**Myoelectric hand with forearm socket: left, adult**

**Who needs it**
- People who have lost the left hand below the elbow. Prosthetics clinics buy it, fit it and service it.
- It must grip, pinch and carry all day, without a glove.

**Volume and cost**
- 300 a year, one hand size. Each socket is made to its wearer.
- Works cost under US$4,000, socket included.

**Hand**
- At most 210 mm from wrist to middle fingertip, and 95 mm across the knuckles without the thumb.
- At most 600 g; 1.1 kg with socket and battery.
- Each finger moves on its own. The thumb pinches against the index finger, and also lies beside the palm.
- Each fingertip lifts 0.65 kg and presses with at least 7 N.
- Fingers close within 1 s.
- A grip holds with the power off.
- Four hooked fingers carry a 10 kg bag, arm hanging or forearm level.
- A knock on the back of a finger must not break it.

**Wrist**
- Turned by the other hand to any angle, without an end stop. It holds against 1 N m.

**Socket and power**
- Reference limb: 192 mm round at the electrodes, 207 mm at the brim.
- Takes eight of the clinics' stock electrodes, 27 × 18 × 5 mm, with three-wire leads.
- 12 hours on a charge.
- Charges by USB-C, plug overmould up to 12.35 × 6.5 mm, from an IEC 60601-1 adapter. The arm must not move while plugged in.

**Environment and service**
- Sweat and light rain.
- A clinic changes one finger with hand tools.

**Maker**
- A medical-device firm with milling, turning, grinding, sheet-metal, polymer-printing and moulding shops. Suppliers cover casting, forging, gear cutting, springs, heat treatment, coating, textiles and electronics.

**Design reasoning**

**What the fingers must carry**

The bag is 98 N, or 25 N a finger. With its handle in the crook of the middle joint, up to 42 mm from the knuckle, that is up to 1.0 N m on each knuckle, held with no current. The fingertip load is 6.4 N. Closing 75° within 1 s asks for at least 75°/s.

**One motor a finger, in the palm**

A coreless gearmotor of this power is 12 mm across and 40 mm long. The shorter fingers have only 35 mm between their joints, so it can't lie in the finger. In the palm it fits: the knuckles stand about 20.5 mm apart, which leaves at least 6 mm between neighbouring motors, though the little finger is fanned by 4°.

A second motor for each middle joint would let it move alone. Four more at 21 g would take the hand from 530 to 614 g, over the limit. So one motor drives each finger and a link carries the motion on. The thumb has two motors, one to swing it about the hand's length and one to bend it.

**Holding a grip without current**

Bevel or spur gears would need six brakes. A worm can lock by itself if its lead is shallow. With module 0.6 and a pitch diameter of 7 mm, one start gives atan(0.6/7) = 4.9°, which locks with a friction coefficient above about 0.08. Two starts would give 9.7° and need about 0.16, which greased steel on bronze doesn't promise. One start it is, on a 20-tooth wheel.

The motor gives 300 rpm, so the joint turns at 15 rpm, or 90°/s. At 1 A it gives 0.19 N m; times 20, at about 32 % worm efficiency, that is 1.2 N m. At 0.75 A, the motor's short-duty rating, the joint has 0.9 N m.

Only a sector of the wheel is needed. It is hard-drawn phosphor bronze, and its throat wraps the hardened stainless worm, so they touch along lines. A plain helical sector would put 0.9 N m / 6 mm = 150 N on a point. I estimate up to 650 MPa on the flanks at rated torque, still to be tested.

The worm sits between two flanged bronze guides, which take its thrust. A flat dog on the motor's shaft floats in the spindle's slot, so neither thrust nor misalignment reaches the gearhead. The sector is pressed on a square shaft, whose hardened sleeves run in bronze bushes.

All six drives are alike. That makes 1,800 drives a year from one set of fixtures, and serves the cost aim.

**From knuckle to fingertip**

A tendon only pulls, and needs a return spring that eats torque. A rigid crossed link works both ways. It runs from a pin under the knuckle to one above the middle joint, and with the longest finger open it turns that joint 1.23 times as fast as the knuckle. With the hand level and the palm up, 6.4 N on the longest finger therefore asks 6.4 × (82 + 1.23 × 40) mm = 0.84 N m.

I size the link for 50 N on one closed fingertip: 50 × 44 / 3.52 = 625 N at its shortest lever. Its eyes have 5.2 mm² of section, so they see 120 MPa. It is laser-cut from 2.66 mm spring stainless, then reamed.

For knocks, the link's front pin lies at the end of an arc slot. A blow on the back folds the outer segment by up to 40°, and a torsion spring straightens it. Segments are milled from 7075. Fingertips are silicone and the finger pads rubber.

**Chassis, shells and thumb**

A milled 7075 chassis carries five drives and the wrist. Its keel is 26 mm wide, and 6 mm deep over the thumb drive's seat. With the forearm level the bag bends it there: 98 N × 70 mm / 115 mm³, net of the screw's head, is 60 MPa.

Back and palm shells are PC-ABS with 1.5 mm walls and 1° of draft. They part along the hand's widest line and their screw wells follow the pull, so neither mould needs a slide. At 300 a year simple tools serve the cost aim. The ball of the thumb is a hollow drum that would hold a core, so its two shells are sintered in PA12.

**A wrist that turns without end**

A looped cable would need a stop, so power and CAN cross an eight-way slip ring. Six motors at their limits take 6 A, all that three 2 A rings each way are rated for. That leaves nothing for uneven sharing or the board's own current, so a lower limit on the six together has to be set.

Two nested wave washers, squeezed to 1.65 mm each, pull the turned plug against an acetal bush with about 172 N. At a friction of 0.2, two faces at 18 mm radius hold 2 × 172 × 0.018 × 0.2 = 1.2 N m. The hanging bag's 98 N adds to that pull, so the retainer presses on the bush's flange with 270 N. With the forearm level it tilts the plug with about 10 N m. Past 172 N × 20 mm = 3.4 N m the plug's lip bears on the ring through an acetal washer.

**Socket, electrodes and battery**

No two sockets are alike, so no tool pays. Both are sintered in PA12 from the wearer's scan, with ribs and electrode windows in one piece. Laminating over a cast would leave those to be added by hand. The inner socket holds eight electrodes in silicone frames squeezed 25 %. A rib of the outer socket backs each one.

The pack is 7.4 V and 2.2 Ah, in a box sunk into the outer socket. Twelve hours leave an average of 180 mA. The charging board is a disc inside the wrist ring, behind a gasketed port. While a charger is plugged in it holds the battery's switch off.

**Leads, assembly and service**

Each drive has its own lead and plug on the motor board. The thumb's lead crosses its bending axis and loops round the swing axis.

Each finger is built complete with its drive, slides into a groove of the chassis from the front, and takes one M3 screw from below. The board and shells follow. To change a finger, take out six shell screws, that screw and one plug; the thumb stays on. The hand leaves the socket with four screws and two plugs.

**Check against the brief**

- **Size:** met, about 190 mm long and 82 mm wide.
- **Mass:** met by estimate, 530 g for the hand and 980 g in all.
- **Separate fingers, thumb positions:** met. The pinch with the index finger comes at 72° of swing. Beside the palm the thumb bends only about 30°.
- **0.65 kg on each fingertip:** open until the drag of the friction ring named below is known. Without the ring it is met with the hand level and the palm up, at 0.88 N m with finger weight and seal drag. At the worst tilt it needs about 0.92, just over the rated 0.9 and within the 1.19 N m of the 1 A limit.
- **7 N press:** open until that drag is known. Without the ring it is met at the 1 A limit, with about 8 N on the longest finger when open, its worst place, so the ring may take about 1 N at most. At rated torque it is about 6 N.
- **Closing:** 0.83 s against 1 s, at 7.4 V. A nearly empty pack and the friction ring slow it, so the time has to be worked out with both.
- **Grip without power:** missed. The worm locks above a friction coefficient of about 0.08, and a run-in, greased mesh may come near that. That is too little margin for a bag or a hot cup. Before release, each worm spindle must get a friction ring that holds the joint even with a slippery mesh; its drag has to be worked out, and comes off the fingertip force. At a friction of 0.05 the bag's 1.0 N m turns the spindle with 167 N × 3.5 mm × 0.032 = 19 N mm, and the 7 N press leaves the ring 190 / 8 = 24 N mm at most. Whether a ring stays between the two as it wears takes a trial. The model doesn't have it.
- **10 kg bag:** missed until the friction ring makes sure of the worms. By sum the hand holds it if four fingers share it and the worms lock, which is then to be tested. How the sockets and their hold on the limb bear that pull is still to be worked out.
- **Knock on the back:** open until the drives have a clutch, then to be tested. The outer segment gives way by 40°, or less past about 50° of closure; a knock on the inner segment goes straight into the locked worm. There 3 N m is only 71 N at the middle joint, so the drive first needs the clutch named below.
- **Wrist:** turns without end; 1 N m to be tested.
- **Electrodes, limb and USB-C:** met in size, with a port opening of 13.2 × 7.2 mm. Whether the stock electrodes have the two rubber tabs, 38 mm from end to end, that hold them must be asked of the clinics.
- **No movement while charging:** met while the RUN wire is whole: the charging board pulls it low, which turns the battery's MOSFET off. A broken wire must do the same, and that circuit has to be worked out.
- **12 hours:** to be tested on a wearer's day, once the motors' share is worked out; the electronics' planned 0.1 A at 3.3 V also comes out of the 180 mA.
- **Sweat and rain:** to be tested. The port is sealed, but the knuckle gaps and the lids' key holes are open, so the boards must be lacquered, with their sockets masked, which the model doesn't show yet.
- **Finger change:** met, with hand tools.
- **Cost:** not costed, so the US$4,000 isn't shown; a full costing must come before release. The shared drive and slide-free moulds serve it; the sector's five-axis teeth work against it.

Some weak spots stay open. There is no clutch, so about 50 N on one open fingertip yields the sector's hub and the fork's ears. About 3 N m standing on a knuckle may leave a slight flat on a tooth. Each drive needs a clutch that slips between the 1.2 N m of the motor's 1 A limit, which is above the bag's 1.0 N m, and those 3 N m; it has still to be designed. Wear life needs a cycle test.

With a flat battery or a fault, locked fingers could keep hold of a handrail or someone's hand. So the front end of each worm spindle has a socket for a 1.3 mm hex key, which goes in through a 2 mm hole in the knuckle's lid, just above the finger. The 2 mm end leaves that socket about the wall of an M2.5 grub screw. Just over four turns wind a closed finger open without current; whether the gearhead turns backward under the key has to be tested. A key must come with each hand, for the wearer to carry; the parts list lacks it so far.

The thumb still misses such a release, and that I don't accept: its spindles lie hidden in its ball, so what it clamps against the palm stays held. Before release, a way for the key to them has to be worked out; the model has none.

design.py (build123d, millimetres) builds the pieces and their assembly, and ends with product, the parts list, where each made piece names the folder of its shop programs. Part 1 of 4:

FILE: design.py
"""Myoelectric left hand with six worm drives, on a below-elbow socket with eight electrodes."""

import math
from bisect import bisect
from collections import namedtuple
from functools import cache, partial
from itertools import accumulate

from build123d import *


# The hand's frame: X from the wrist ring to the fingertips, Y toward the little finger, Z out of the back of the hand.
HAND = Pos(0, 0, 27.5) * Rot(0, 0, -90)
SIDE = Plane.XZ.location  # for pieces whose axis runs across a finger
ALONG = Plane.YZ.location  # for pieces whose axis runs along it
WRIST = Plane((0, 0, 0), x_dir=(0, 0, 1), z_dir=(-1, 0, 0)).location  # z toward the elbow, x out of the back of the hand
PALM, OVER = Location(), Rot(180, 0, 0)
UP, DOWN = (Align.CENTER, Align.CENTER, Align.MIN), (Align.CENTER, Align.CENTER, Align.MAX)
PRESS, SLIP, RUN = 0.03, 0.02, 0.04  # interference, sliding and running play, on the diameter
COARSE = {2: 0.4, 2.5: 0.45, 3: 0.5}  # pitches of ISO metric threads
LEAD_IN, SINK_HOLE, SINK_D = 0.2, 2.9, 5.6  # the countersink takes ISO 10642 M2.5

# Fingers: knuckle axis, fan, and the lengths of their segments
Finger = namedtuple("Finger", "x y z fan inner outer")
FINGERS = {"index": Finger(97, -30.5, -1.5, 0, "short", "long"), "middle": Finger(100, -10, 0, 0, "long", "long"),
           "ring": Finger(97, 10.5, -1.5, 1, "long", "short"), "little": Finger(89, 31, -5.5, 4, "short", "short")}
INNER_LENGTH = {"long": 42, "short": 35}
OUTER_LENGTH = {"long": 29, "short": 21}
TIP_LENGTH, TIP_DOME = 21, 7
KNUCKLE_OPEN, MIDDLE_OPEN, KNUCKLE_RANGE = 3, 9, 75

# Sculpted bodies are rows: x, y0, y1, z0, z1, fullness above and below the widest line, height of that line.
HAND_ROWS = ((0, -25, 25, -25, 24.5, 2, 2, 0, 0), (7, -29, 32, -26, 24.5, 2.2, 2.3, -0.5, 0), (15, -33, 38, -27, 25, 2.5, 2.6, -1.5, 0.5),
             (25, -36, 40.5, -27.5, 26, 2.8, 3, -3, 2), (36, -38, 41, -27, 26.5, 3, 3.1, -3, 3), (50, -39, 41, -24, 26, 3.1, 3.1, -3, 3),
             (70, -40, 41, -19, 23.5, 3.3, 3.2, -3, 3), (88, -40.5, 41.5, -16, 20, 4, 3.5, -3, 4.5), (110, -40.5, 41.5, -15, 16.5, 4.6, 3.5, -3, 5.5))
FALL_FROM = -15  # the last column is the fall of the back from this y to the little finger
SHIELD_X, SHIELD_Y, SHIELD_HALF, SHIELD_R, SHIELD_RISE, SHIELD_BLEND, SHIELD_END, SHIELD_FADE = 23, 1, 29, 20, 1.4, 4, 90, 45
CREASE_X, CREASE_Y, CREASE_HALF, CREASE_RISE, CREASE_FADE = (8, 98), 35.5, 5.5, 2.4, 20  # the shoulder line from the wrist to the little finger's knuckle
SCOOP_DEPTH, SCOOP_START, SCOOP_LENGTH, LOBE_BLEND = 8, 19, 20, 1.5
SHELL_WALL, REAR_WALL, SHELL_FRONT, PALM_FRONT, FINGER_ROOM, KNUCKLE_GAP = 1.5, (0.6, 1.85), 4.6, -9, 10.8, (5, 15, 4)  # the fronts are measured from the knuckle axes, before the draft
SEAM, SEAM_GAP = ((-20, 0), (3, 0), (25, -3), (130, -3)), 0.2  # the shells and their moulds part along the hand's widest line
DRAFT, LOBE_DRAFT, SHELL_REACH, WELL_D, BOSS_CORES = 1, Rot(0, -3, 0), 30, 4.7, (22, 19.8)
LAMP_SLOPE, PALM_SLOPE = 5, 14
LAMP = Pos(16, 0.5, 25.2) * Rot(0, -LAMP_SLOPE, 0)
LAMP_SIZE, BUTTON_SIZE, LAMP_CROWN, LAMP_SEAT, LAMP_FLANGE, PLUNGER = (22, 10.5), (17, 5.5), 55, 3, 1, 1.25
MEMBRANE, MEMBRANE_SPAN, MEMBRANE_RIM = 0.8, 1.9, 2.6  # thickness, free width and whole width: 6 N a mm
PALM_PAD = Pos(62, 11, -20) * Rot(0, -PALM_SLOPE, 0)
PALM_PAD_SIZE, PALM_PAD_R, PAD_THICK = (17, 24), 6, 2.5
SOCKET_ROWS = ((-275, -34, 41, 5, 85, 2.3, 2.1, 44), (-235, -34, 42, -2, 79, 2.3, 2.1, 38), (-205, -35, 44, -8, 72, 2.2, 2.1, 32),
               (-170, -39, 46, -14, 64, 2.1, 2.1, 25), (-130, -40, 42, -20, 55, 2.2, 2, 17), (-90, -37, 33, -24, 43, 2.2, 2, 9),
               (-50, -31, 27, -25.5, 32, 2, 2, 3), (-22, -27.5, 27, -27, 27.5, 2, 2, 0), (-2, -26.5, 26.5, -26.5, 26.5, 2, 2, 0))
SOCKET_WALL = 2.5
LINER_ROWS = ((-105, -33.5, 24.5, -36, 41, 2.9, 2.1, 4), (-62, -34.5, 32.5, -35.5, 37.5, 2.3, 2.1, 0), (-36, -34.8, 34.8, -35.5, 36.3, 2.1, 2.05, 0),
              (-16, -33.5, 33.5, -33.5, 33.5, 2, 2, 0), (13, -33.5, 33.5, -33.5, 33.5, 2, 2, 0))  # along the limb, which is 192 round at the electrodes and 207 at the brim
LINER_WALL, LINER_DOME = 3, 17
# Brims go round by clock, x and flare: a notch for the crook of the elbow, a wing on each side, and a relief for its point.
SOCKET_BRIM = ((10, -206, 1), (25, -225, 0.5), (42, -234, 0), (65, -239, 0), (110, -234, 0), (145, -218, 0), (180, -210, 0), (215, -218, 0), (258, -234, 0), (295, -216, 0.5), (320, -202, 2), (345, -198, 2))
LINER_BRIM = ((10, -37, 1.5), (21, -76, 0), (33, -95, 0), (48, -104, 0), (72, -98, 0), (100, -86, 0), (135, -66, 1), (180, -48, 2), (225, -66, 1), (255, -82, 0), (280, -64, 0), (300, -45, 1), (320, -35, 2), (345, -31, 1.5))
FLARE_LENGTH = 12
THUMB_ROWS = ((8, -11, 12, -7.3, 20, 2.6, 2.6, 6), (26, -10.3, 10.7, -7.3, 19.3, 2.5, 2.6, 6), (50, -9, 9, -4.5, 18.4, 2.3, 2.3, 7),
              (62, -8, 8, -6, 14, 2.1, 2.2, 4), (80, -5.5, 5.5, -9, 2, 2.1, 2.1, -3.5))
THUMB_DOME, THUMB_SKIN, COVER_GRIP = 8, 1.2, 0.2  # the cover is moulded so much smaller inside, and stretched on
THENAR_ROWS = ((-23, -6, 6.5, -3, 6.5, 2.6, 2.6, 2), (-16, -9.7, 10.5, -7, 13.5, 2.8, 3, 3), (-8, -11, 12, -12, 18.7, 2.7, 3, 4.5),
               (0, -11, 12, -15, 20, 2.6, 3, 6), (8, -11, 12, -15, 20, 2.6, 3, 6))  # the thumb's skin runs on into the ball of the thumb

# Worm drive, in the frame of its joint axis: x along the worm, y along the axis
# A hardened, polished worm runs in a throated sector of hard-drawn bronze, in molybdenum disulphide grease; each pair is lapped together in its own housing.
# The 4.9 degree lead locks only above a friction of about 0.08; the friction ring that must make sure of it is still missing.
MODULE, TEETH, PRESSURE_ANGLE, SHIFT, BACKLASH, SECTOR_WIDTH, SECTOR_HUB_R = 0.6, 20, 20, 0.4, 0.04, 4.8, 3.2
SECTOR_TEETH, SECTOR_TURN, STOP_D = range(4, 12), 14, 4  # set so, the sector's heel lies on the stop ring of an open thumb and on the link's eye in an open finger
WORM_D, WORM_LENGTH, WORM_CHAMFER, WORM_FLOAT = 7, 6, 1.2, 0.03  # each worm is ground to the gap between its guides; float and backlash leave a joint 0.7 degrees
LEAD, WHEEL_R = math.pi * MODULE, MODULE * TEETH / 2
TIP_R, THROAT_R, RIM_CHAMFER = 7, WORM_D / 2 - MODULE, 0.3  # the sector's rim is hollow about the worm's axis
WORM_Z = WHEEL_R + SHIFT * MODULE + WORM_D / 2
WORM_GAP = LEAD / 2 - 2.5 * MODULE * math.tan(math.radians(PRESSURE_ANGLE))  # width of the thread's root
MOTOR_D, MOTOR_LENGTH, MOTOR_FACE, NOSE_D, NOSE_PITCH, NOSE_LENGTH, NOSE_THREAD, NOSE_HOLE = 12, 40, -11, 7, 0.5, 2.7, 3.6, 5.3
MOTOR_SHAFT_D, DOG_THICK, DOG_SLOT, DOG_LENGTH, DOG_PLAY = 3, 1.5, 1.7, 1.5, 0.15  # the motor's shaft ends in a flat dog, which floats in the spindle's slot
SPINDLE_D, SPINDLE_FLAT, SPINDLE_TIP_D, SPINDLE_HEAD_D, SPINDLE_HEAD = 3, 1.1, 2, 5.5, 2.3
RELEASE_KEY, RELEASE_DEPTH, RELEASE_HOLE = 1.3, 1.5, 2  # a hex key in the spindle's front end, put in through the lid, winds a finger open without current
GUIDE_D, GUIDE_FLANGE_D, GUIDE_FLANGE, GUIDE_LENGTH, OVERSIZE = 4.5, 6.2, 0.6, 2, 0.03  # bushes are reamed oversize: pressing closes them by half of it
HOUSING_WIDTH, HOUSING_NOSE, HOUSING_ROUND = 9, 7, 4
HOUSING_TOP = WORM_Z + HOUSING_WIDTH / 2
NOTCH_HALF, NOTCH_FLOOR, CORNER_R = (WORM_LENGTH + WORM_FLOAT) / 2 + GUIDE_FLANGE, 5.3, 1.3
SPINDLE_START, SPINDLE_END = MOTOR_FACE + NOSE_HOLE - 0.1 - SPINDLE_HEAD, NOTCH_HALF + GUIDE_LENGTH + LEAD_IN
FOOT_END, FOOT_UNDER, FOOT_TOP, FOOT_SCREW, FOOT_GRIP = -24, -3, 2, -17.5, 3
GEAR_SLOT, GEAR_SLOT_END, GEAR_SLOT_TOP, MESH_HALF, MESH_TOP, SLOT_R = 5, -8.4, 5.5, 5.5, 6.2, 1.7
BEARING_D, BEARING_BORE, BEARING_LENGTH, BEARING_FLANGE_D, BEARING_FLANGE = 7, 5.8, 2.05, 8.2, 0.6  # bronze: 16 MPa in the firmest grip, 50 MPa with 50 N on the thumb
DRAG_RING = 8, 1  # a greased O-ring, squeezed 20 % once the fork's far ear lies on its bush, drags with 30 N mm, where a finger's weight asks 11: nothing drops through its play
SECTOR_FLOAT = (HOUSING_WIDTH - SECTOR_WIDTH) / 2 - BEARING_LENGTH  # the drag ring keeps the sector at one end of its float, and there its throat lies under the worm
SHAFT_D, SHAFT_FLAT, SHAFT_HEAD_D, SHAFT_HEAD = 4.5, 1.8, 6, 0.6  # a square with round corners
SHAFT_PRESS, SHAFT_LEAD, SHAFT_SLOPE = 0.02, 0.7, 30  # it is pressed through ears, sleeves and sector; its tapered tip turns the square holes into line
JOURNAL_BORE = SHAFT_D + SHAFT_PRESS / 2  # the thin, hard sleeves bend between the shaft's corners, and take only half of its interference
SHAFT_END, CLIP_D, CLIP_GROOVE = 1.2, 2.3, 0.7  # grooved for DIN 6799 2.3
HALL_X, HALL_Z, HALL_SIZE, HALL_GROOVE_END = -5.8, 2.5, (3, 4, 1.5), -18
MAGNET_D, MAGNET_SEAT, MAGNET_THICK, MAGNET_R, MAGNET_ANGLE = 1.5, 1.55, 2, 4.1, 156  # in the fork's ear: about 5 mT at the Hall switch with the finger open, under 1 mT from 25 degrees on
LID_R, LID_START, LID_SKIRT, LID_DOME_X, LID_DOME, LID_HOLLOW, LID_PLAY, LID_DRAFT = 5.7, MOTOR_FACE + 0.3, 6, 6.2, 3.7, (1.7, 3.5), 0.08, 0.6  # its dome is the knuckle that shows
APRON_WIDTH, APRON_THICK, APRON_END = 7.6, 1.1, -0.8  # the lid's apron shuts the sector's slot in front
CATCH_X, CATCH_Z, CATCH_WIDTH, CATCH_DEPTH = (-10.2, -2.5), 7.6, 1.8, 0.45
BEAD_X = CATCH_X[0] + 0.6, NOTCH_HALF - 0.15  # the lid's beads catch in the rear post, where the lid can spread, and stop against the front post
BEAD = Pos(BEAD_X[1], 0, CATCH_Z + CATCH_WIDTH / 2 - 0.05 - WORM_Z) * Rot(0, -LID_DRAFT, 0)

# Finger segments
FORK_GAP, FORK_HALF, FORK_R, FORK_DEPTH, FORK_CORNER, FORK_SHOULDER = 10.4, 7.6, 5.5, 10.8, 3.3, 7.5
EAR_HALF, EAR_R, INNER_UNDER, BEVEL_RUN, CRESCENT_Z = 6.7, 5, -4.2, 6, 5.8  # from that height a bevel runs round the knuckle
CHANNEL_WIDTH, CHANNEL_TOP, CHANNEL_END = 8.7, 4.5, 6.6
LINK_SLOT, LINK_SLOT_TOP, LINK_SLOT_LENGTH = 4.9, 6.2, 17
TONGUE_WIDTH, TONGUE_R, SHOULDER_X = 8.5, 6.8, 5.8
SPRING_WALL_X, SPRING_ROOM_TOP, WINDOW_X = 3.8, 4.9, -1.5
GILL_X, GILL_Z, GILL_SIZE, GILL_SLANT = (8.6, 12), 3, (8, 1.7), 112
TANG_WIDTH, TANG_LENGTH, TANG_UNDER, TANG_TOP, TANG_R, TANG_KEY_X, TANG_KEY_R, TANG_KEY = 4.4, 14, -4, 3, 1.5, 10, 2, 0.7
PIN_D, PIN_HEAD_D, PIN_HEAD, PIN_THREAD, PIN_KEY, BUSH_D, BUSH_LENGTH, BUSH_PROUD = 3, 5.5, 1, 4.8, 1.5, 4.5, 1.8, 0.06
SHAFT_GRIP, PIN_GRIP, JOURNAL_LENGTH = FORK_HALF + 0.05, EAR_HALF + 0.05, (FORK_GAP - SECTOR_WIDTH) / 2 - 0.05
PAD_SEAT, PAD_START, PAD_END, PAD_WIDTH = 11, 14, 10, 11.5
PAD_KEY, PAD_SLOT, PAD_FLOOR, PAD_SLOPE = 0.5, 5.2, 0.4, 11  # a pad's cheeks are keyed into the channel's walls and stand on its roof: 210 and 380 mm2 of bond

# Crossed link: its pins under the knuckle and over the middle joint
# Its lever on the middle joint is 3.5 at the least: 50 N on a closed fingertip is 625 N and 120 MPa in the link, which buckles at 2,000 N, and 700 MPa in its pins.
LINK_SEAT, LINK_PIN_LENGTH, BASE_PIN_R, BASE_PIN_ANGLE, OUTER_PIN_R, OUTER_PIN_ANGLE, LOBE_R = 2, 8, 5.6, -118, 5, 153, 2.2
LINK_PIN_D, LINK_EYE = LINK_SEAT + 0.01, LINK_SEAT + 0.03
LINK_THICK, LINK_WIDTH = 2.66, 2
FOLD, FOLD_SLOT = 40, 2.1  # the front pin lies at the end of an arc slot in the outer segment, which a blow on its back folds by this angle
# The spring holds that pin at the slot's end, and doesn't move in a grip: 10 N mm, where the segment's weight asks 2.6; 17 N mm and 1,020 MPa when folded.
SPRING_WIRE, SPRING_R, SPRING_PITCH, SPRING_TURNS, SPRING_LEGS, SPRING_KNEE, SPRING_HEEL, SPRING_PRELOAD = 0.55, 1.95, 0.57, 7, (3.1, 4.5), 0.9, 12, 60

# Thumb: it swings about X on a carrier and bends about the carrier's far axis
SWING_AT, SWING_OPEN, SWING_CLEAR, SWING_RANGE = (30, -18, -13.5), 3, 55, 90
BEND_AT, BEND_OPEN, BEND_RANGE, CARRIER_FORK, CARRIER_WEB, CARRIER_HEEL, CARRIER_ROOT = (21, 11), 46, 55, 9.4, 11.6, 13.9, 0.762
THUMB_BORES = ((1.4, 3.6, 8, 58), (0, WORM_Z, 12.5, 51.5), (0, 8.5, 9, 58))  # y, z, diameter and end of the cable way, the motor's room, and the room where the leads turn
THUMB_CORNER, RELIEF_D, RELIEF_INSET = 2.45, 3.5, 1.2  # two drilled reliefs take the corners of the housing's foot
# The ball of the thumb is two rigid shells on the carrier. Their drum is round about the swing axis and fills the palm's opening at every angle;
# the thumb's knuckle is round about the bending axis and fills their mouth
THENAR_WALL, THENAR_GAP, CHEEK_R, FRONT_WALL_END, KNUCKLE_ARC = 1.2, 0.5, 7.5, 13.5, 50
DRUM_R, DRUM_ENDS, DRUM_CORNERS, DRUM_ARC, BELLY_R, BELLY_EDGE, BELLY_LIP, LEAD_MOUTH = 19.5, (-11, 17), (8, 5.5), 129, 10.3, 2.5, 4.2, 10.5
THENAR_TAPS, THENAR_SEAT, THENAR_PEG, PEG_D, PEG_LENGTH, PEG_BOSS, BOSS_R = ((13.8, 6), (13.8, -1.5)), 8.8, (3, 13.6), 2, 3, 2.5, 3.4
SADDLE, SADDLE_SIZE, SADDLE_BORE = Pos(13, -2.5, FORK_HALF) * Rot(0, 0, 45), (3, 5), 2.2  # it keeps the thumb's lead down in its bed of RTV
OPENING_Y, OPENING_TOP, OPENING_R, WEB_BEND, WEB_R = -5.8, -1.5, 3, 30, 9  # beside the palm the thumb bends so far, into a hollow of the palm shell
SWING = Pos(SWING_AT) * Rot(0, 0, -90)
CARRIER = SWING * Rot(0, SWING_OPEN, 0)
THUMB = CARRIER * Pos(*BEND_AT) * Rot(0, 0, 90 - BEND_OPEN) * Rot(90, 0, 0)
BEND = THUMB * Rot(0, 0, 180)
KNUCKLES = {name: Pos(f.x, f.y, f.z) * Rot(0, 0, f.fan) for name, f in FINGERS.items()}
DRIVES = {**KNUCKLES, "thumb swing": SWING, "thumb bend": BEND}

# Chassis and motor board
FLANGE_X, FLANGE_THICK, FLANGE_HALF, BOLT_CIRCLE, SPIGOT_D, SPIGOT_LENGTH, DRIVER_HOLE = 8, 5.5, 14.5, 30, 12, 3, 5
HEEL_UNDER, KEEL_UNDER, KEEL_TOP, KEEL_Y, RISER_X, RISER_END = -20.5, -22.5, -15, (-6.5, 19.5), 37.5, 45
PLATE_UNDER, PLATE_TOP, STEP_UNDER, STEP_TOP, STEP_Y, CHASSIS_R, GROOVE_WIDTH = -7.5, -1.5, -11.5, -5.5, (16, 23), 4.2, 9.1
SHELL_BOSSES, STANDOFFS, FLANGE_TAPS, STANDOFF_THREAD = ((76, -20), (76, 19.5)), ((67, -20), (67, 19.5)), ((11, -5), (11, 5)), 4.8
BOARD_Z, BOARD_THICK, BOARD_X, BOARD_STEP_X, BOARD_HALF = 16.5, 1, (8.3, 70.5), 48, (16, 23.5)
SHELL_SCREW_X, SHELL_SCREW_R, SHELL_SCREW_CLOCKS, PALM_SCREW_Z = 4.5, 22.3, (-25, 25, 155, 205), -15

# Wrist, measured toward the elbow
RING_D, RING_RIM, SLEEVE_D, SLEEVE_END, RING_BORE, SPRING_SEAT, RING_WEB, RING_SEAT_D = 51, 2, 48, 19, 40, 2.1, 5.5, 36
COLLAR_R = SLEEVE_D / 2 + 0.1
JOURNAL_D, PLUG_D, FRICTION_D, FRICTION_FLANGE, RETAINER_THICK, RETAINER_CIRCLE = 33, 42, 39.4, 1.5, 2.66, 21
JOURNAL_PLAY, FRICTION_SEAT_D, FRICTION_LENGTH, RETAINER_BORE = 0.16, RING_SEAT_D + 0.08, 3.2, 10  # pressing takes half of the play
THRUST_D, THRUST_THICK, THRUST_PLAY, PLUG_LIP = 44, 1, 0.05, 1  # past 3.4 N m of tilt the plug's lip bears on the ring through this washer, after 0.07 degrees
PLUG_GAP = THRUST_THICK + THRUST_PLAY
WAVE_THICK = 0.5
WAVE = SPRING_SEAT + THRUST_PLAY - 2 * WAVE_THICK
WRIST_SEAL, SEAL_Z, SEAL_GROOVE_D, SEAL_GROOVE, SEAL_LEAD, SEAL_SLOPE = (30, 1.5), 4.4, 30.5, 2, 1.2, 20  # the bush's mouth is 33.9 wide, for an O-ring that stands 33.5
RING_SCREW_X, RING_SCREW_R, RING_SCREW_CLOCKS = -10, 26.5, (-21, 69, 159, 249)
PORT_X, PORT_CLOCK, PORT_SIZE, PORT_R = -13, 24, (13.2, 7.2), 2.2  # clears the largest overmould of USB Type-C, 12.35 x 6.5
PORT_SEAT, PORT_LAP, PORT_SQUEEZE, PORT_FACE = 21.5, 2, 0.35, 23.5  # a gasket lies on a flat of the ring, laps the opening, and is squeezed by the socket's collar
USB_SIZE, USB_GRIP = (9.85, 3.3), 0.2  # the sealed receptacle's nose, which the gasket grips
PIPE_CLOCK, PIPE_D, PIPE_LENGTH, PIPE_HEAD, PIPE_R, PIPE_WINDOW = 108, 2, 2.4, (2.8, 0.8), 26.7, 4  # the charge lamps' light pipe
SWITCH_X, SWITCH_CLOCK, SWITCH_R, SWITCH_D, SWITCH_LENGTH, SWITCH_PANEL, SWITCH_NUT = -28, -48, 27.5, 7, 9, 3, (9, 2)  # M7 x 0.75 panel bush
CHARGER_Z, CHARGER_D, CHARGER_TAB, CHARGER_CIRCLE, CONTACT_PLATE = 15.6, 39, (11.2, 20.9), 31, 2
CONTACT_D, CONTACT_START, CONTACT_LENGTH, CONTACT_FLANGE_D, CONTACT_FLANGE, CONTACT_CIRCLE, CONTACT_ROOM = 12.5, 11, 16, 23, 1.5, 18, 0.25
ROTOR_D, COUPLING_D, COUPLING_BORE, COUPLING_LENGTH, PLUG_BORE = 5, 8, 4.8, 4, 7.8

# Socket fittings
BAY = Pos(-113.5, -25.5, 28.5) * Rot(0, 14.5, 0) * Rot(60, 0, 0)  # the battery box's seat; z points out of the socket
FRAME_X, FRAME_R, FRAME_TOP, COVER_INSET, COVER_TOP, COVER_EDGE, COVER_WALL = (-53, -1.5), 9, 11.8, 1.5, 15, 1, 1.6  # the raised cover, and the frame under it
BAY_X, BAY_HALF, BAY_R, BAY_GAP, BAY_RIM, BAY_FLOOR = (-31, 37.5), 15.8, 4, 0.3, 1.8, 3  # the lid's foot lies flush in a recess
BOX_SIZE, BOX_WALL, BOX_LUG, BOX_LUG_X, BOX_WINDOW = (57, 27), 1.2, (9, 1.5, 1.5), 18, (14, 10)
GASKET_THICK, LID_STOP, LID_CEILING, LID_RIB_X = 2, 1.4, 5.6, -16  # the lid squeezes its gasket 30 %, and stops on two posts
LID_SCREWS, LID_SEAT, POST_D, POST_LENGTH = (Pos(32.5, 0, 7.5), Pos(-44, 0, COVER_TOP)), 2.2, 6, 7
PACK_SIZE, PACK_X, PACK_LEAD_Z = (52, 22.5, 34), -1.1, -11  # two 113450 cells on edge, held at their ends, with 2 mm to swell
FOAM_SIZE, FOAM_THICK, FOAM_ROOM = (38, 12), 3, 2.2
BOX_DEPTH = BOX_WALL + PACK_SIZE[2] + FOAM_ROOM - LID_CEILING
LIMB = Pos(-176, 4, 26) * Rot(0, 10.5, 0)
ELECTRODE_SIZE, ELECTRODE_R, ELECTRODE_CORNER, ELECTRODE_COUNT = (27, 18, 5), 29.5, 5, 8  # a rib of the outer socket behind each takes the limb's push
ELECTRODE_GAP, ELECTRODE_GRIP, ELECTRODE_SQUEEZE = 1.5, 0.2, 0.3  # a silicone frame, squeezed 25 %, seals each in its window
TAB_SIZE, TAB_Z, BACKING_END = (38, 5, 1.2), 2.8, 11  # two rubber tabs keep an electrode from falling inward; its rib ends short of its lead
BELT_R, BELT_LENGTH, BELT_PLAY, RIB_WIDTH = 34.5, 41, 0.1, 5  # eight ribs seat the belt and take the arm's bending, so that the screws only keep it in
BRIM_SEAL, BRIM_SEAL_X, BRIM_GROOVE, BRIM_GROOVE_R, LAND_R, LAND_LENGTH, LAND_PLAY = (66, 3), -22.5, 3.8, 33.3, 35.6, 6, 0.25  # an O-ring shuts the gap between the two sockets
LINER_SCREW_X, LINER_SCREW_R, LINER_SCREW_CLOCKS = 23, 37, (135, 180, 225)
# The donning sock is drawn through a tube, by which air and sweat also leave; it is bonded and sealed into both sockets
PULL_IN, PULL_IN_D, PULL_IN_WALL = LIMB * Rot(-157.5, 0, 0) * Pos(20, 0, 6) * Rot(0, 35, 0), 14, 1
TUBE_START, TUBE_SEAT, TUBE_LENGTH, TUBE_MITRE, TUBE_PLAY = 17, 7, 20, 30, 0.1
TUBE, TUBE_R = PULL_IN * Pos(0, 0, TUBE_START), PULL_IN_D / 2 + PULL_IN_WALL
DIMPLE, DIMPLE_D = (22.5, -21.5, 39.4), 2  # clock, x and floor of a small blind hole by the brim
DECODER = BAY * Pos(7.5, 0, -38.5)
DECODER_SIZE, DECODER_HOLES, TRAY_GAP, TRAY_THICK = (56, 40), (49, 33), 3, 2.5

# Sockets on the boards, in the order of their numbers, and their pins
WRIST_SOCKET, WRIST_PINS = (19.6, 3.5), (*3 * ["VBAT"], *3 * ["GND"], "CANH", "CANL")
DRIVE_SOCKETS = {"index": (30.4, -1), "middle": (41.4, -1), "ring": (30.4, 1), "little": (41.4, 1), "thumb swing": (19.4, 1), "thumb bend": (19.4, -1)}  # x and edge
DRIVE_PINS = ("M1", "M2", "GND", "+3V3", "A", "B", "HOME")
ELECTRODE_SOCKETS = [(x, -16.5) for x in (-18, -11.2, -4.4, 2.4)] + [(x, 16.5) for x in (2.4, -4.4, -11.2, -18)]
DECODER_SOCKETS = {"battery": (9.6, 17.3), "wrist": (24.5, 5), "charger": (13, -16), "switch": (23.6, -9.2)}
BATTERY_PINS, CHARGER_PINS, SWITCH_PINS, CHARGER_SOCKET = (*4 * ["CELL"], "TAP", "NTC", *4 * ["GND"]), ("PACK", "MID", "GND", "NTC", "RUN"), ("ON", "GND"), (15, 240)


def drive_net(name, pin):
    return pin if pin in ("GND", "+3V3") else f"{name.split()[-1].upper()}_{pin}"


def polar(r, angle, centre=(0, 0)):
    return (centre[0] + r * math.cos(math.radians(angle)), centre[1] + r * math.sin(math.radians(angle)))


def lead_rise(length, slope=SEAL_SLOPE):
    return length * math.tan(math.radians(slope))


def radial(clock, x, r):
    """A place on the arm's round, z outward; clock runs from the back of the hand toward the little finger."""
    return Pos(x, 0, 0) * Rot(-clock, 0, 0) * Pos(0, 0, r)


def inner_place(name):
    return KNUCKLES[name] * Rot(0, KNUCKLE_OPEN, 0)


def middle_place(name):
    return inner_place(name) * Pos(INNER_LENGTH[FINGERS[name].inner], 0, 0)


def outer_place(name):
    return middle_place(name) * Rot(0, MIDDLE_OPEN, 0)


BASE_PIN, OUTER_PIN = polar(BASE_PIN_R, BASE_PIN_ANGLE), polar(OUTER_PIN_R, OUTER_PIN_ANGLE)


def link_span(size):
    """Length and slope of the link between its pins, with the finger open."""
    end = polar(OUTER_PIN_R, OUTER_PIN_ANGLE - KNUCKLE_OPEN - MIDDLE_OPEN, polar(INNER_LENGTH[size], -KNUCKLE_OPEN))
    return math.dist(BASE_PIN, end), math.degrees(math.atan2(end[1] - BASE_PIN[1], end[0] - BASE_PIN[0]))


# ---------------------------------------------------------------- sculpted bodies
CLOSING = [math.radians(a) for a in (20, 38, 54, 68, 78, 85)]  # latitudes of a dome's sections


def smooth(t):
    t = min(max(t, 0), 1)
    return t * t * (3 - 2 * t)


def row_at(rows, x):
    """The row at x, on curves that pass through the given rows and never overshoot them."""
    rates = [[(v - u) / (b[0] - a[0]) for u, v in zip(a, b)] for a, b in zip(rows, rows[1:])]
    slopes = [rates[0], *([2 * p * q / (p + q) if p * q > 0 else 0 for p, q in zip(a, b)] for a, b in zip(rates, rates[1:])), rates[-1]]
    k = min(max(bisect([r[0] for r in rows], x) - 1, 0), len(rows) - 2)
    h = rows[k + 1][0] - rows[k][0]
    t = (x - rows[k][0]) / h
    return [(1 + 2 * t) * (1 - t) ** 2 * a + t * (1 - t) ** 2 * h * p + t * t * (3 - 2 * t) * b + t * t * (t - 1) * h * q
            for a, b, p, q in zip(rows[k], rows[k + 1], slopes[k], slopes[k + 1])]


def arch(row, side, count):
    """Evenly spaced points on the upper (1) or lower (-1) half of a row's section, anticlockwise about X."""
    x, y0, y1, z0, z1, above, below, mid = row[:8]
    high, power = (z1 - mid, 2 / above) if side > 0 else (z0 - mid, 2 / below)
    turns = [math.pi * smooth(k / 100) / 2 for k in range(101)]
    quarter = [(math.cos(t) ** power if k < 100 else 0, math.sin(t) ** power) for k, t in enumerate(turns)]
    fine = [((y0 + y1 + side * (y1 - y0) * c) / 2, mid + high * s) for c, s in quarter + [(-c, s) for c, s in quarter[-2::-1]]]
    run = [0, *accumulate(map(math.dist, fine, fine[1:]))]
    spots = [(bisect(run, s := run[-1] * k / count) - 1, s) for k in range(count)]
    return [Vector(x, *(a + (b - a) * (s - run[i]) / (run[i + 1] - run[i]) for a, b in zip(fine[i], fine[i + 1]))) for i, s in spots]


def hoop(ring):
    return Wire([Edge.make_spline(ring, periodic=True, parameters=list(range(len(ring) + 1)))])


def through(rings):
    """A smooth solid through closed rings of points."""
    return Solid.make_loft([hoop(ring) for ring in rings])


@cache
def body(rows, wall=0.0, start=None, end=None, dome=0.0, root=0.0, count=12):
    """A smooth solid along X through rows, smaller by wall all round; dome and root close its far and near end over that depth."""
    start, end = rows[0][0] if start is None else start, rows[-1][0] if end is None else end
    stations = [(start + root + (end - dome - start - root) * k / count, 1) for k in range(count + 1)]
    stations = [(start + root * (1 - math.sin(a)), math.cos(a)) for a in CLOSING[::-1] if root] + stations
    stations += [(end - dome * (1 - math.sin(a)), math.cos(a)) for a in CLOSING if dome]
    rings = []
    for x, size in stations:
        _, y0, y1, z0, z1, above, below, mid = row_at(rows, x)
        row, centre = (x, y0 + wall, y1 - wall, z0 + wall, z1 - wall, above, below, mid), Vector(x, (y0 + y1) / 2, mid)
        ring = [centre + (p - centre) * size for p in arch(row, -1, 14) + arch(row, 1, 14)]
        rings.append(ring[7:] + ring[:7])
    return through(rings)


def back_height(p, row):
    """The back of the hand: it falls toward the little finger, carries a raised shield and a crease, and is scooped out between the knuckles."""
    mid, fall = row[7], row[8]
    z = p.Z - fall * (max(p.Y - FALL_FROM, 0) / (FINGERS["little"].y - FALL_FROM)) ** 2 * (p.Z - mid) / (row[4] - mid)
    ahead, across = max(SHIELD_X + SHIELD_R - p.X, 0), max(abs(p.Y - SHIELD_Y) - SHIELD_HALF + SHIELD_R, 0)
    z += SHIELD_RISE * smooth((SHIELD_R - math.hypot(ahead, across)) / SHIELD_BLEND + 0.5) * smooth((SHIELD_END - p.X) / SHIELD_FADE)
    z += CREASE_RISE * max(1 - abs(p.Y - CREASE_Y) / CREASE_HALF, 0) * smooth((p.X - CREASE_X[0]) / CREASE_FADE) * smooth((CREASE_X[1] - p.X) / CREASE_FADE)
    fingers = list(FINGERS.values())
    for a, b in zip(fingers, fingers[1:]):
        if a.y < p.Y < b.y:
            z -= SCOOP_DEPTH * smooth((p.X - (a.x + b.x) / 2 + SCOOP_START) / SCOOP_LENGTH) * math.sin(math.pi * (p.Y - a.y) / (b.y - a.y)) ** 3.5
    return Vector(p.X, p.Y, z)


@cache
def skin_ring(x):
    row = row_at(HAND_ROWS, x)
    ring = arch(row, -1, 36) + [back_height(p, row) for p in arch(row, 1, 56)]
    return ring[24:] + ring[:24]


@cache
def skin(wall=0.0):
    """The hand's skin, or the room inside a wall of it; both run past the shells' ends."""
    rings = []
    for x in range(-1 - bool(wall), HAND_ROWS[-1][0], 3):
        ring, before, after = skin_ring(x), skin_ring(x - 0.5), skin_ring(x + 0.5)
        normals = [(ring[(k + 1) % len(ring)] - ring[k - 1]).cross(after[k] - before[k]).normalized() for k in range(len(ring))]
        rings.append([p - Vector(0, n.Y, n.Z) * (wall / (n.Y ** 2 + n.Z ** 2)) for p, n in zip(ring, normals)])
    return through(rings)


# ---------------------------------------------------------------- outlines
def span(x0, x1, y0, y1, r=0):
    with BuildSketch() as outline:
        with Locations(((x0 + x1) / 2, (y0 + y1) / 2)):
            RectangleRounded(x1 - x0, y1 - y0, r) if r else Rectangle(x1 - x0, y1 - y0)
    return outline.sketch


def cornered(*corners):
    """An outline through corners (x, y) or (x, y, radius), given anticlockwise."""
    with BuildSketch() as outline:
        Polygon(*[c[:2] for c in corners], align=None)
        for x, y, r in (c for c in corners if len(c) > 2):
            fillet(outline.vertices().sort_by_distance((x, y, 0))[0], r)
    return outline.sketch


def flatted(d, flat, angle=0):
    """A round with one flat, which looks toward angle."""
    with BuildSketch() as outline:
        Circle(d / 2)
        with Locations(polar(flat + d / 2, angle)):
            Rectangle(d, d, rotation=angle, mode=Mode.SUBTRACT)
    return outline.sketch


def shaft_seat(angle=0):
    """The joint shaft's square hole; one flat looks toward angle."""
    with BuildSketch() as outline:
        Circle(SHAFT_D / 2)
        Rectangle(2 * SHAFT_FLAT, 2 * SHAFT_FLAT, rotation=angle, mode=Mode.INTERSECT)
    return outline.sketch


def oval(size, more=0.0, rotation=0):
    with BuildSketch() as outline:
        SlotOverall(size[0] + 2 * more, size[1] + 2 * more, rotation=rotation)
    return outline.sketch


def tangent(point, centre, r, side):
    """Where a line from point touches the circle."""
    way = math.degrees(math.atan2(point[1] - centre[1], point[0] - centre[0]))
    return polar(r, way + side * math.degrees(math.acos(r / math.dist(point, centre))), centre)


# ---------------------------------------------------------------- worm drive
def housing_outline():
    belly = BASE_PIN_ANGLE + math.degrees(math.acos((HOUSING_NOSE - LOBE_R) / BASE_PIN_R))
    heel = (BASE_PIN[0] - 2 * LOBE_R + 0.4, FOOT_UNDER)
    lobe, nose = (tangent(heel, BASE_PIN, LOBE_R, 1), polar(LOBE_R, belly, BASE_PIN)), (polar(HOUSING_NOSE, belly), (HOUSING_NOSE, 0))
    inside = [(NOTCH_HALF, NOTCH_FLOOR), (-NOTCH_HALF, NOTCH_FLOOR), (MOTOR_FACE, FOOT_TOP), heel]
    with BuildSketch() as outline:
        with BuildLine():
            Polyline(nose[1], (HOUSING_NOSE, HOUSING_TOP), (NOTCH_HALF, HOUSING_TOP), *inside[:2], (-NOTCH_HALF, HOUSING_TOP), (MOTOR_FACE, HOUSING_TOP),
                     inside[2], (FOOT_END, FOOT_TOP), (FOOT_END, FOOT_UNDER), heel, lobe[0])
            RadiusArc(*lobe, -LOBE_R)
            Line(lobe[1], nose[0])
            RadiusArc(*nose, -HOUSING_NOSE)
        make_face()
        fillet([outline.vertices().sort_by_distance((*p, 0))[0] for p in inside], CORNER_R)
    return outline.sketch


def gear_slots():
    """Outlines seen from below, each with the height that it reaches: the sector's slot, and room for its teeth under the worm."""
    half = GEAR_SLOT / 2
    return [(span(GEAR_SLOT_END, HOUSING_NOSE + 3, -half, half, SLOT_R), GEAR_SLOT_TOP), (span(-MESH_HALF, MESH_HALF, -half, half, SLOT_R), MESH_TOP)]


def hall_groove():
    return span(HALL_GROOVE_END, HALL_X + HALL_SIZE[0] / 2 + 0.1, HALL_Z - HALL_SIZE[1] / 2 - 0.1, HALL_Z + HALL_SIZE[1] / 2 + 0.1, 0.9)


def catch_groove():
    return span(*CATCH_X, CATCH_Z - CATCH_WIDTH / 2, CATCH_Z + CATCH_WIDTH / 2, 0.85)


def make_drive_housing():
    with BuildPart() as housing:
        extrude(Plane.XZ * housing_outline(), HOUSING_WIDTH / 2, both=True)
        fillet(housing.edges().filter_by(Axis.X).group_by(Axis.Z)[-1], HOUSING_ROUND)
        for outline, top in gear_slots():
            extrude(Plane.XY.offset(top) * outline, -20, mode=Mode.SUBTRACT)
        extrude(Plane.XZ.offset(HOUSING_WIDTH / 2) * hall_groove(), -HALL_SIZE[2], mode=Mode.SUBTRACT)
        for side in (1, -1):
            extrude(Plane.XZ.offset(side * HOUSING_WIDTH / 2) * catch_groove(), -side * CATCH_DEPTH, mode=Mode.SUBTRACT)
        with Locations(SIDE):
            with Locations(Pos(0, 0, HOUSING_WIDTH / 2), OVER * Pos(0, 0, HOUSING_WIDTH / 2)):
                CounterSinkHole(BEARING_D / 2, BEARING_D / 2 + LEAD_IN, counter_sink_angle=90)
            with Locations(BASE_PIN):
                Hole(LINK_SEAT / 2)
        with Locations(Pos(MOTOR_FACE, 0, WORM_Z) * ALONG):
            Hole(GUIDE_D / 2)
            Cylinder((NOSE_D - NOSE_PITCH) / 2, NOSE_HOLE, align=UP, mode=Mode.SUBTRACT)
            Cylinder(NOSE_D / 2, NOSE_THREAD, align=UP, mode=Mode.SUBTRACT)  # M7 x 0.5 for the gearmotor's nose
        with Locations((FOOT_SCREW, 0, 0)):
            Hole(3 / 2)  # M3
    return housing.part


def lid_form():
    with BuildPart() as form:
        with BuildSketch():
            with Locations((LID_DOME_X, 0)):
                Ellipse(LID_DOME, LID_R)
            add(span(LID_START, LID_DOME_X, -LID_R, LID_R))
            split(bisect_by=Plane.XZ)
        revolve(axis=Axis.X)
        extrude(span(LID_START - 1, LID_DOME_X - 0.3, 0.1 - LID_R, LID_R - 0.1), LID_SKIRT - WORM_Z, taper=LID_DRAFT)
        extrude(span(HOUSING_NOSE - 1, HOUSING_NOSE + LID_PLAY + APRON_THICK, -APRON_WIDTH / 2, APRON_WIDTH / 2), APRON_END - WORM_Z, taper=LID_DRAFT)
        split(bisect_by=Plane.YZ.offset(LID_START))
    return form.part


def lid_room():
    """The housing's room in the lid, with draft toward the rear and downward."""
    half, end = HOUSING_WIDTH / 2 + LID_PLAY, HOUSING_NOSE + LID_PLAY
    with BuildPart() as room:
        extrude(Plane.YZ.offset(end + 1) * span(-half, half, -3 * half, half, HOUSING_ROUND + LID_PLAY), LID_START - end - 2, taper=-LID_DRAFT)
        split(bisect_by=Plane(Pos(end, 0, half) * Rot(0, 90 - LID_DRAFT, 0)), keep=Keep.BOTTOM)
    return room.part


def lid_hollow():
    """What cores out the dome."""
    with BuildPart() as hollow:
        depth, r = LID_HOLLOW
        revolve(cornered((LID_START - 1, 0), (HOUSING_NOSE + depth, 0), (HOUSING_NOSE + depth, r, depth - 0.5), (LID_START - 1, r + 0.25)), Axis.X)
    return hollow.part


def make_knuckle_lid():
    side = HOUSING_WIDTH / 2
    crest = side - CATCH_DEPTH + 0.1
    with BuildPart() as lid:
        add(lid_form())
        add([lid_room(), lid_hollow()], mode=Mode.SUBTRACT)
        with Locations(ALONG):  # the release key's way to the spindle
            Cylinder(RELEASE_HOLE / 2, 2 * LID_R, align=UP, mode=Mode.SUBTRACT)
        with BuildSketch(Plane(BEAD * ALONG)):  # beads that snap into the housing's grooves
            Polygon((crest, 0), (crest, -0.5), (side + 0.3, -1.6), (side + 0.3, 0), align=None)
            mirror(about=Plane.YZ)
        extrude(amount=BEAD_X[0] - BEAD_X[1])
    return lid.part


def make_worm():
    root, tip = WORM_D / 2 - 1.25 * MODULE, WORM_D / 2 + MODULE
    mouth = WORM_GAP / 2 + (tip + 0.1 - root) * math.tan(math.radians(PRESSURE_ANGLE))
    with BuildPart() as groove:
        with BuildLine():
            Helix(LEAD, LEAD, root)
        with BuildSketch(Plane.XZ):
            Polygon((root, -WORM_GAP / 2), (tip + 0.1, -mouth), (tip + 0.1, mouth), (root, WORM_GAP / 2), align=None)
        sweep(is_frenet=True)
    with BuildPart() as worm:
        Cylinder(tip, WORM_LENGTH, rotation=(0, 0, 45))
        chamfer(worm.edges().filter_by(GeomType.CIRCLE), WORM_CHAMFER)
        for turn in range(-2, 2):
            add(Pos(0, 0, turn * LEAD) * groove.part, mode=Mode.SUBTRACT)
        extrude(flatted(SPINDLE_D, SPINDLE_FLAT), WORM_LENGTH, both=True, mode=Mode.SUBTRACT)
    return worm.part


def sector_outline():
    first, last, reach = (SECTOR_TEETH[0] - 0.5) * 360 / TEETH, (SECTOR_TEETH[-1] + 0.5) * 360 / TEETH, TIP_R
    with BuildSketch() as outline:
        with BuildLine():
            Polyline(polar(reach, last), (0, 0), polar(reach, first))
            CenterArc((0, 0), reach, first, last - first)
        make_face()
        Circle(SECTOR_HUB_R)
        fillet([outline.vertices().sort_by_distance((*polar(SECTOR_HUB_R, a), 0))[0] for a in (first, last)], SLOT_R)
    return outline.sketch


def tooth_gap(y):
    """What the worm rolls out of the wheel, y from its middle plane; the round root clears the worm's tip by a quarter of the module."""
    slope, advance = math.tan(math.radians(PRESSURE_ANGLE)), LEAD / math.tau
    tip, root = (math.sqrt((WORM_D / 2 + addendum * MODULE) ** 2 - y ** 2) for addendum in (1, 1.25))

    def rolled(side, depth):
        """Where the thread's flank (1, -1) or middle (0) meets the wheel, at a depth under the worm's axis."""
        r, height = math.hypot(depth, y), WORM_Z - WHEEL_R - depth
        thread = side * (LEAD / 4 + BACKLASH / 2 + (WORM_D / 2 - r) * slope) + advance * math.atan2(y, depth)
        contact = -height / (side * slope * depth / r + advance * y / r ** 2) if side else 0
        return Vector(WHEEL_R + height, contact).rotate(Axis.Z, math.degrees((thread - contact) / WHEEL_R))

    steps = [k / 5 for k in range(6)]
    left, right = ([rolled(side, tip + (THROAT_R - tip) * step) for step in steps] for side in (1, -1))
    with BuildSketch() as gap:
        with BuildLine():
            floor = ThreePointArc(left[0], rolled(0, root), right[0], mode=Mode.PRIVATE)
            add([Edge.make_spline(row, parameters=steps) for row in (left, floor.positions(steps), right)])
            Polyline(left[-1], (TIP_R + 1, 0), right[-1])
        make_face()
    return gap.sketch

def make_worm_sector():
    """Part of a throated worm wheel: its teeth wrap the worm, and touch it along lines."""
    half, throat = SECTOR_WIDTH / 2, Pos(0, 0, SECTOR_FLOAT)
    with BuildPart() as gap:
        loft([Pos(0, 0, y) * tooth_gap(y) for y in ((half + 0.1) * k / 4 for k in range(-4, 5))])
    with BuildPart() as sector:
        Cylinder(TIP_R, SECTOR_WIDTH)
        chamfer(sector.edges().filter_by(GeomType.CIRCLE), RIM_CHAMFER)
        with Locations(throat):
            Torus(WORM_Z, THROAT_R, mode=Mode.SUBTRACT)
        extrude(sector_outline(), SECTOR_WIDTH, both=True, mode=Mode.INTERSECT)
        for k in range(SECTOR_TEETH[0], SECTOR_TEETH[-1] + 2):
            add(throat * Rot(0, 0, (k - 0.5) * 360 / TEETH) * gap.part, mode=Mode.SUBTRACT)
        extrude(shaft_seat(-SECTOR_TURN), SECTOR_WIDTH, both=True, mode=Mode.SUBTRACT)
    return sector.part


def dog_slot():
    return span(-DOG_SLOT / 2, DOG_SLOT / 2, -SPINDLE_HEAD_D, SPINDLE_HEAD_D)


def make_worm_spindle():
    """Round in both guides; the worm slides on the flat between them, so that its thrust never reaches the gearhead."""
    with BuildPart() as spindle:
        with Locations((0, 0, SPINDLE_START)):
            Cylinder(SPINDLE_HEAD_D / 2, SPINDLE_HEAD, align=UP)
            Cylinder((SPINDLE_D - SLIP) / 2, WORM_LENGTH / 2 - LEAD_IN - SPINDLE_START, align=UP)
            Cylinder((SPINDLE_TIP_D - SLIP) / 2, SPINDLE_END - SPINDLE_START, align=UP)
        chamfer(spindle.edges().group_by(Axis.Z)[-1], LEAD_IN)
        extrude(Plane.XY.offset(GUIDE_FLANGE - NOTCH_HALF) * span(SPINDLE_FLAT - RUN, SPINDLE_D, -SPINDLE_D, SPINDLE_D), WORM_LENGTH, mode=Mode.SUBTRACT)
        extrude(Plane.XY.offset(SPINDLE_START) * dog_slot(), DOG_LENGTH, mode=Mode.SUBTRACT)
        with BuildSketch(Plane.XY.offset(SPINDLE_END)):
            RegularPolygon(RELEASE_KEY / 2, 6, major_radius=False)
        extrude(amount=-RELEASE_DEPTH, mode=Mode.SUBTRACT)
        with Locations((0, 0, SPINDLE_END)):
            Cylinder(RELEASE_KEY / 2, RELEASE_DEPTH + 0.4, align=DOWN, mode=Mode.SUBTRACT)
    return spindle.part


def make_flanged_bush(bore, d, length, flange_d, flange):
    with BuildPart() as bush:
        Cylinder(flange_d / 2, flange, align=DOWN)
        Cylinder((d + PRESS) / 2, length, align=UP)
        chamfer(bush.edges().group_by(Axis.Z)[-1], 0.3)
        Hole((bore + OVERSIZE) / 2)
    return bush.part


def make_thrust_guide():
    return make_flanged_bush(SPINDLE_D, GUIDE_D, GUIDE_LENGTH, GUIDE_FLANGE_D, GUIDE_FLANGE)


def make_front_guide():
    return make_flanged_bush(SPINDLE_TIP_D, GUIDE_D, GUIDE_LENGTH, GUIDE_FLANGE_D, GUIDE_FLANGE)


def make_knuckle_bush():
    return make_flanged_bush(BEARING_BORE, BEARING_D, BEARING_LENGTH, BEARING_FLANGE_D, BEARING_FLANGE)


def make_journal_sleeve():
    """It sits on the square shaft's corners at any angle, gives it a round journal, and centres the sector in the fork."""
    with BuildPart() as sleeve:
        Cylinder((BEARING_BORE - RUN) / 2, JOURNAL_LENGTH, align=UP)
        chamfer(sleeve.edges().group_by(Axis.Z)[-1], LEAD_IN)
        Hole(JOURNAL_BORE / 2)
    return sleeve.part


def make_stop_ring():
    with BuildPart() as ring:
        Cylinder(STOP_D / 2, SECTOR_WIDTH, align=UP)
        chamfer(ring.edges().group_by(Axis.Z)[-1], 0.3)
        Hole(LINK_EYE / 2)
    return ring.part


def make_joint_shaft():
    d, square, land = SHAFT_D + SHAFT_PRESS, 2 * SHAFT_FLAT + SHAFT_PRESS, SHAFT_GRIP + CLIP_GROOVE + SHAFT_END - SHAFT_LEAD
    with BuildPart() as flats:
        with BuildSketch(Plane.XY.offset(land)) as section:
            Rectangle(square, square)
        extrude(amount=-land - SHAFT_GRIP)
        extrude(section.sketch, SHAFT_LEAD, taper=SHAFT_SLOPE)
    with BuildPart() as shaft:
        with Locations((0, 0, land)):
            Cylinder(d / 2, land + SHAFT_GRIP, align=DOWN)
            Cone(d / 2, d / 2 - lead_rise(SHAFT_LEAD, SHAFT_SLOPE), SHAFT_LEAD, align=UP)
        add(flats.part, mode=Mode.INTERSECT)
        revolve(Plane.XZ * span(CLIP_D / 2, d, SHAFT_GRIP, SHAFT_GRIP + CLIP_GROOVE), Axis.Z, mode=Mode.SUBTRACT)
        with Locations((0, 0, -SHAFT_GRIP)):
            Cylinder(SHAFT_HEAD_D / 2, SHAFT_HEAD, align=DOWN)
    return shaft.part


def magnet_seat(opened):
    """Where the home magnet lies in the ear of a fork that is drawn turned by opened; z points outward."""
    return SIDE * Pos(*polar(MAGNET_R, MAGNET_ANGLE + opened), FORK_GAP / 2 + 0.05)


# ---------------------------------------------------------------- fingers
def inner_rows(size):
    length = INNER_LENGTH[size]
    return tuple((x, -half, half, -6.5, top, full, 4, 0) for x, half, top, full in (
        (-7, FORK_HALF, 8, 3), (4, FORK_HALF, 8.5, 2.8), (13, 7.3, 8.5, 2.6), (length - 13, 6.5, 7.3, 2.8), (length - 4, EAR_HALF, 7.2, 3.4), (length + 6, EAR_HALF, 7.2, 3.4)))


def outer_rows(size):
    length = OUTER_LENGTH[size]
    return tuple((x, -half, half, under, top, full, full, mid) for x, half, under, top, full, mid in (
        (-7, 6.5, -6, 6.6, 3.3, 0), (6, 6.5, -6, 6.6, 3.1, 0), (length - 7, 6.2, -5.8, 6.3, 2.6, 0), (length, 6.3, -6.5, 5.8, 2.4, -0.5),
        (length + 11, 6.6, -9, 2, 2.3, -3.5), (length + TIP_LENGTH, 6.2, -11.5, -2, 2.2, -6.5)))


def inner_outline(size):
    length = INNER_LENGTH[size]
    brow, top = (length - 7, 9.5), 9.5
    chin, lip = (length - math.sqrt(EAR_R ** 2 - INNER_UNDER ** 2), INNER_UNDER), tangent(brow, (length, 0), EAR_R, -1)
    inside = [(FORK_SHOULDER, FORK_R), (PAD_SEAT, INNER_UNDER), chin]
    with BuildSketch() as outline:
        with BuildLine():
            Polyline(lip, brow, (FORK_SHOULDER + BEVEL_RUN, top), inside[0], (0, FORK_R))
            CenterArc((0, 0), FORK_R, 90, 180)
            Polyline((0, -FORK_R), (FORK_SHOULDER, -FORK_R), *inside[1:])
            RadiusArc(chin, (length + EAR_R, 0), -EAR_R)
            RadiusArc((length + EAR_R, 0), lip, -EAR_R)
        make_face()
        fillet([outline.vertices().sort_by_distance((*p, 0))[0] for p in inside], FORK_CORNER)
    return outline.sketch


def fork_cut(depth=FORK_DEPTH):
    return span(-FORK_R - 4, depth, -FORK_GAP / 2, FORK_GAP / 2, FORK_CORNER)


def pad_key(size):
    half = CHANNEL_WIDTH / 2 + PAD_KEY
    return span(PAD_START, INNER_LENGTH[size] - PAD_END, -half, half, FORK_CORNER)


def inner_pockets(size):
    """Outlines seen from below, each with the height that it reaches: channel, the pad's key, room for the tongue, slot for link and spring."""
    length, half = INNER_LENGTH[size], CHANNEL_WIDTH / 2
    return [(span(FORK_DEPTH - 6, length + EAR_R + 4, -half, half, FORK_CORNER), CHANNEL_TOP), (pad_key(size), CHANNEL_TOP),
            (span(length - CHANNEL_END, length + EAR_R + 2, -half, half, SLOT_R), 7.5), (span(length - LINK_SLOT_LENGTH, length, -LINK_SLOT / 2, LINK_SLOT / 2, SLOT_R), LINK_SLOT_TOP)]


def make_inner_segment(size):
    with BuildPart() as segment:
        add(body(inner_rows(size)))
        extrude(Plane.XZ * inner_outline(size), 10, both=True, mode=Mode.INTERSECT)
        extrude(fork_cut(), 10, both=True, mode=Mode.SUBTRACT)
        extrude(Plane.XY.offset(CRESCENT_Z) * fork_cut(), 3, taper=-45, mode=Mode.SUBTRACT)
        for outline, top in inner_pockets(size):
            extrude(Plane.XY.offset(top) * outline, -20, mode=Mode.SUBTRACT)
        extrude(Plane.XZ * shaft_seat(KNUCKLE_OPEN), 10, both=True, mode=Mode.SUBTRACT)
        with Locations(Pos(INNER_LENGTH[size], 0, 0) * SIDE):
            Hole(PIN_D / 2)
        with Locations(magnet_seat(KNUCKLE_OPEN)):
            Cylinder(MAGNET_SEAT / 2, FORK_HALF, mode=Mode.SUBTRACT)
    return segment.part


def make_long_inner_segment():
    return make_inner_segment("long")


def make_short_inner_segment():
    return make_inner_segment("short")


def tang_outline(start):
    """The blade that carries the fingertip, with the notch that keys it."""
    centre, shoulder = (start + TANG_LENGTH - TANG_R, TANG_UNDER + TANG_R), (start, TANG_TOP)
    nose = tangent(shoulder, centre, TANG_R, -1)
    with BuildSketch() as outline:
        with BuildLine():
            Polyline(nose, shoulder, (start, 8), (start - 2, 8), (start - 2, -8), (start, -8), (start, TANG_UNDER), (centre[0], TANG_UNDER))
            ThreePointArc((centre[0], TANG_UNDER), polar(TANG_R, 0, centre), nose)
        make_face()
        fillet([outline.vertices().sort_by_distance((start, z, 0))[0] for z in (TANG_TOP, TANG_UNDER)], CORNER_R)
        with Locations((start + TANG_KEY_X, TANG_UNDER + TANG_KEY - TANG_KEY_R)):
            Circle(TANG_KEY_R, mode=Mode.SUBTRACT)
    return outline.sketch


def outer_outline(size):
    with BuildSketch() as outline:
        Circle(TONGUE_R)
        add(cornered((0, TONGUE_R), (0, -TONGUE_R), (SHOULDER_X, -8), (OUTER_LENGTH[size] - 1, -8), (OUTER_LENGTH[size] - 1, 8), (SHOULDER_X, 8)))
        fillet([outline.vertices().sort_by_distance((0, z, 0))[0] for z in (TONGUE_R, -TONGUE_R)], FORK_CORNER)
        add(tang_outline(OUTER_LENGTH[size]))
    return outline.sketch


def outer_pockets():
    """Outlines seen from below, each with the height that it reaches: room for link and spring, and its window."""
    return [(span(-TONGUE_R - 3, end, -LINK_SLOT / 2, LINK_SLOT / 2, SLOT_R), top) for end, top in ((SPRING_WALL_X, SPRING_ROOM_TOP), (WINDOW_X, TONGUE_R))]


def gills():
    return [Pos(x, GILL_Z) * oval(GILL_SIZE, rotation=GILL_SLANT) for x in GILL_X]


def fold_slot():
    """Its front end stands so that the pin which bears there has its centre at OUTER_PIN."""
    play = math.degrees((FOLD_SLOT - LINK_PIN_D) / 2 / OUTER_PIN_R)
    with BuildSketch() as outline:
        with BuildLine(mode=Mode.PRIVATE) as path:
            CenterArc((0, 0), OUTER_PIN_R, OUTER_PIN_ANGLE + play, FOLD)
        SlotArc(path.wire(), FOLD_SLOT)
    return outline.sketch


def make_outer_segment(size):
    length = OUTER_LENGTH[size]
    with BuildPart() as segment:
        add(body(outer_rows(size), end=length))
        extrude(Plane.XZ * outer_outline(size) + Plane.XZ * span(length - 2, length + 2, -8, 8), 10, both=True, mode=Mode.INTERSECT)
        extrude(Plane.XZ * (tang_outline(length) & span(length, length + TIP_LENGTH, -8, 8)), TANG_WIDTH / 2, both=True)
        for side in (1, -1):
            for outline in (span(-TONGUE_R - 1, SHOULDER_X, -8, 8), *gills()):
                extrude(Plane.XZ.offset(side * TONGUE_WIDTH / 2) * outline, side * 5, mode=Mode.SUBTRACT)
        for outline, top in outer_pockets():
            extrude(Plane.XY.offset(top) * outline, -20, mode=Mode.SUBTRACT)
        extrude(Plane.XZ * fold_slot(), 10, both=True, mode=Mode.SUBTRACT)
        with Locations(SIDE):
            Hole(BUSH_D / 2)
    return segment.part


def make_long_outer_segment():
    return make_outer_segment("long")


def make_short_outer_segment():
    return make_outer_segment("short")


def fingertip_body():
    return body(tuple((row[0] - OUTER_LENGTH["long"], *row[1:]) for row in outer_rows("long")), start=0, dome=TIP_DOME, count=6)


def tang_room():
    with BuildPart() as room:
        extrude(Plane.XZ * tang_outline(0), TANG_WIDTH / 2, both=True)
    return room.part


def make_fingertip():
    with BuildPart() as tip:
        add(fingertip_body())
        add(tang_room(), mode=Mode.SUBTRACT)
    return tip.part


def make_finger_pad(size):
    """A sole with two cheeks; the link swings between them, over a floor that rises with it."""
    with BuildPart() as pad:
        extrude(span(PAD_START, INNER_LENGTH[size] - PAD_END, -PAD_WIDTH / 2, PAD_WIDTH / 2, 2), -PAD_THICK)
        fillet(pad.edges().group_by(Axis.Z)[0], 1)
        extrude(pad_key(size), CHANNEL_TOP - INNER_UNDER)
        extrude(Pos(PAD_START, 0, PAD_FLOOR) * Rot(0, -PAD_SLOPE, 0) * span(-1, INNER_LENGTH[size], -PAD_SLOT / 2, PAD_SLOT / 2), 10, mode=Mode.SUBTRACT)
    return pad.part


def make_long_finger_pad():
    return make_finger_pad("long")


def make_short_finger_pad():
    return make_finger_pad("short")
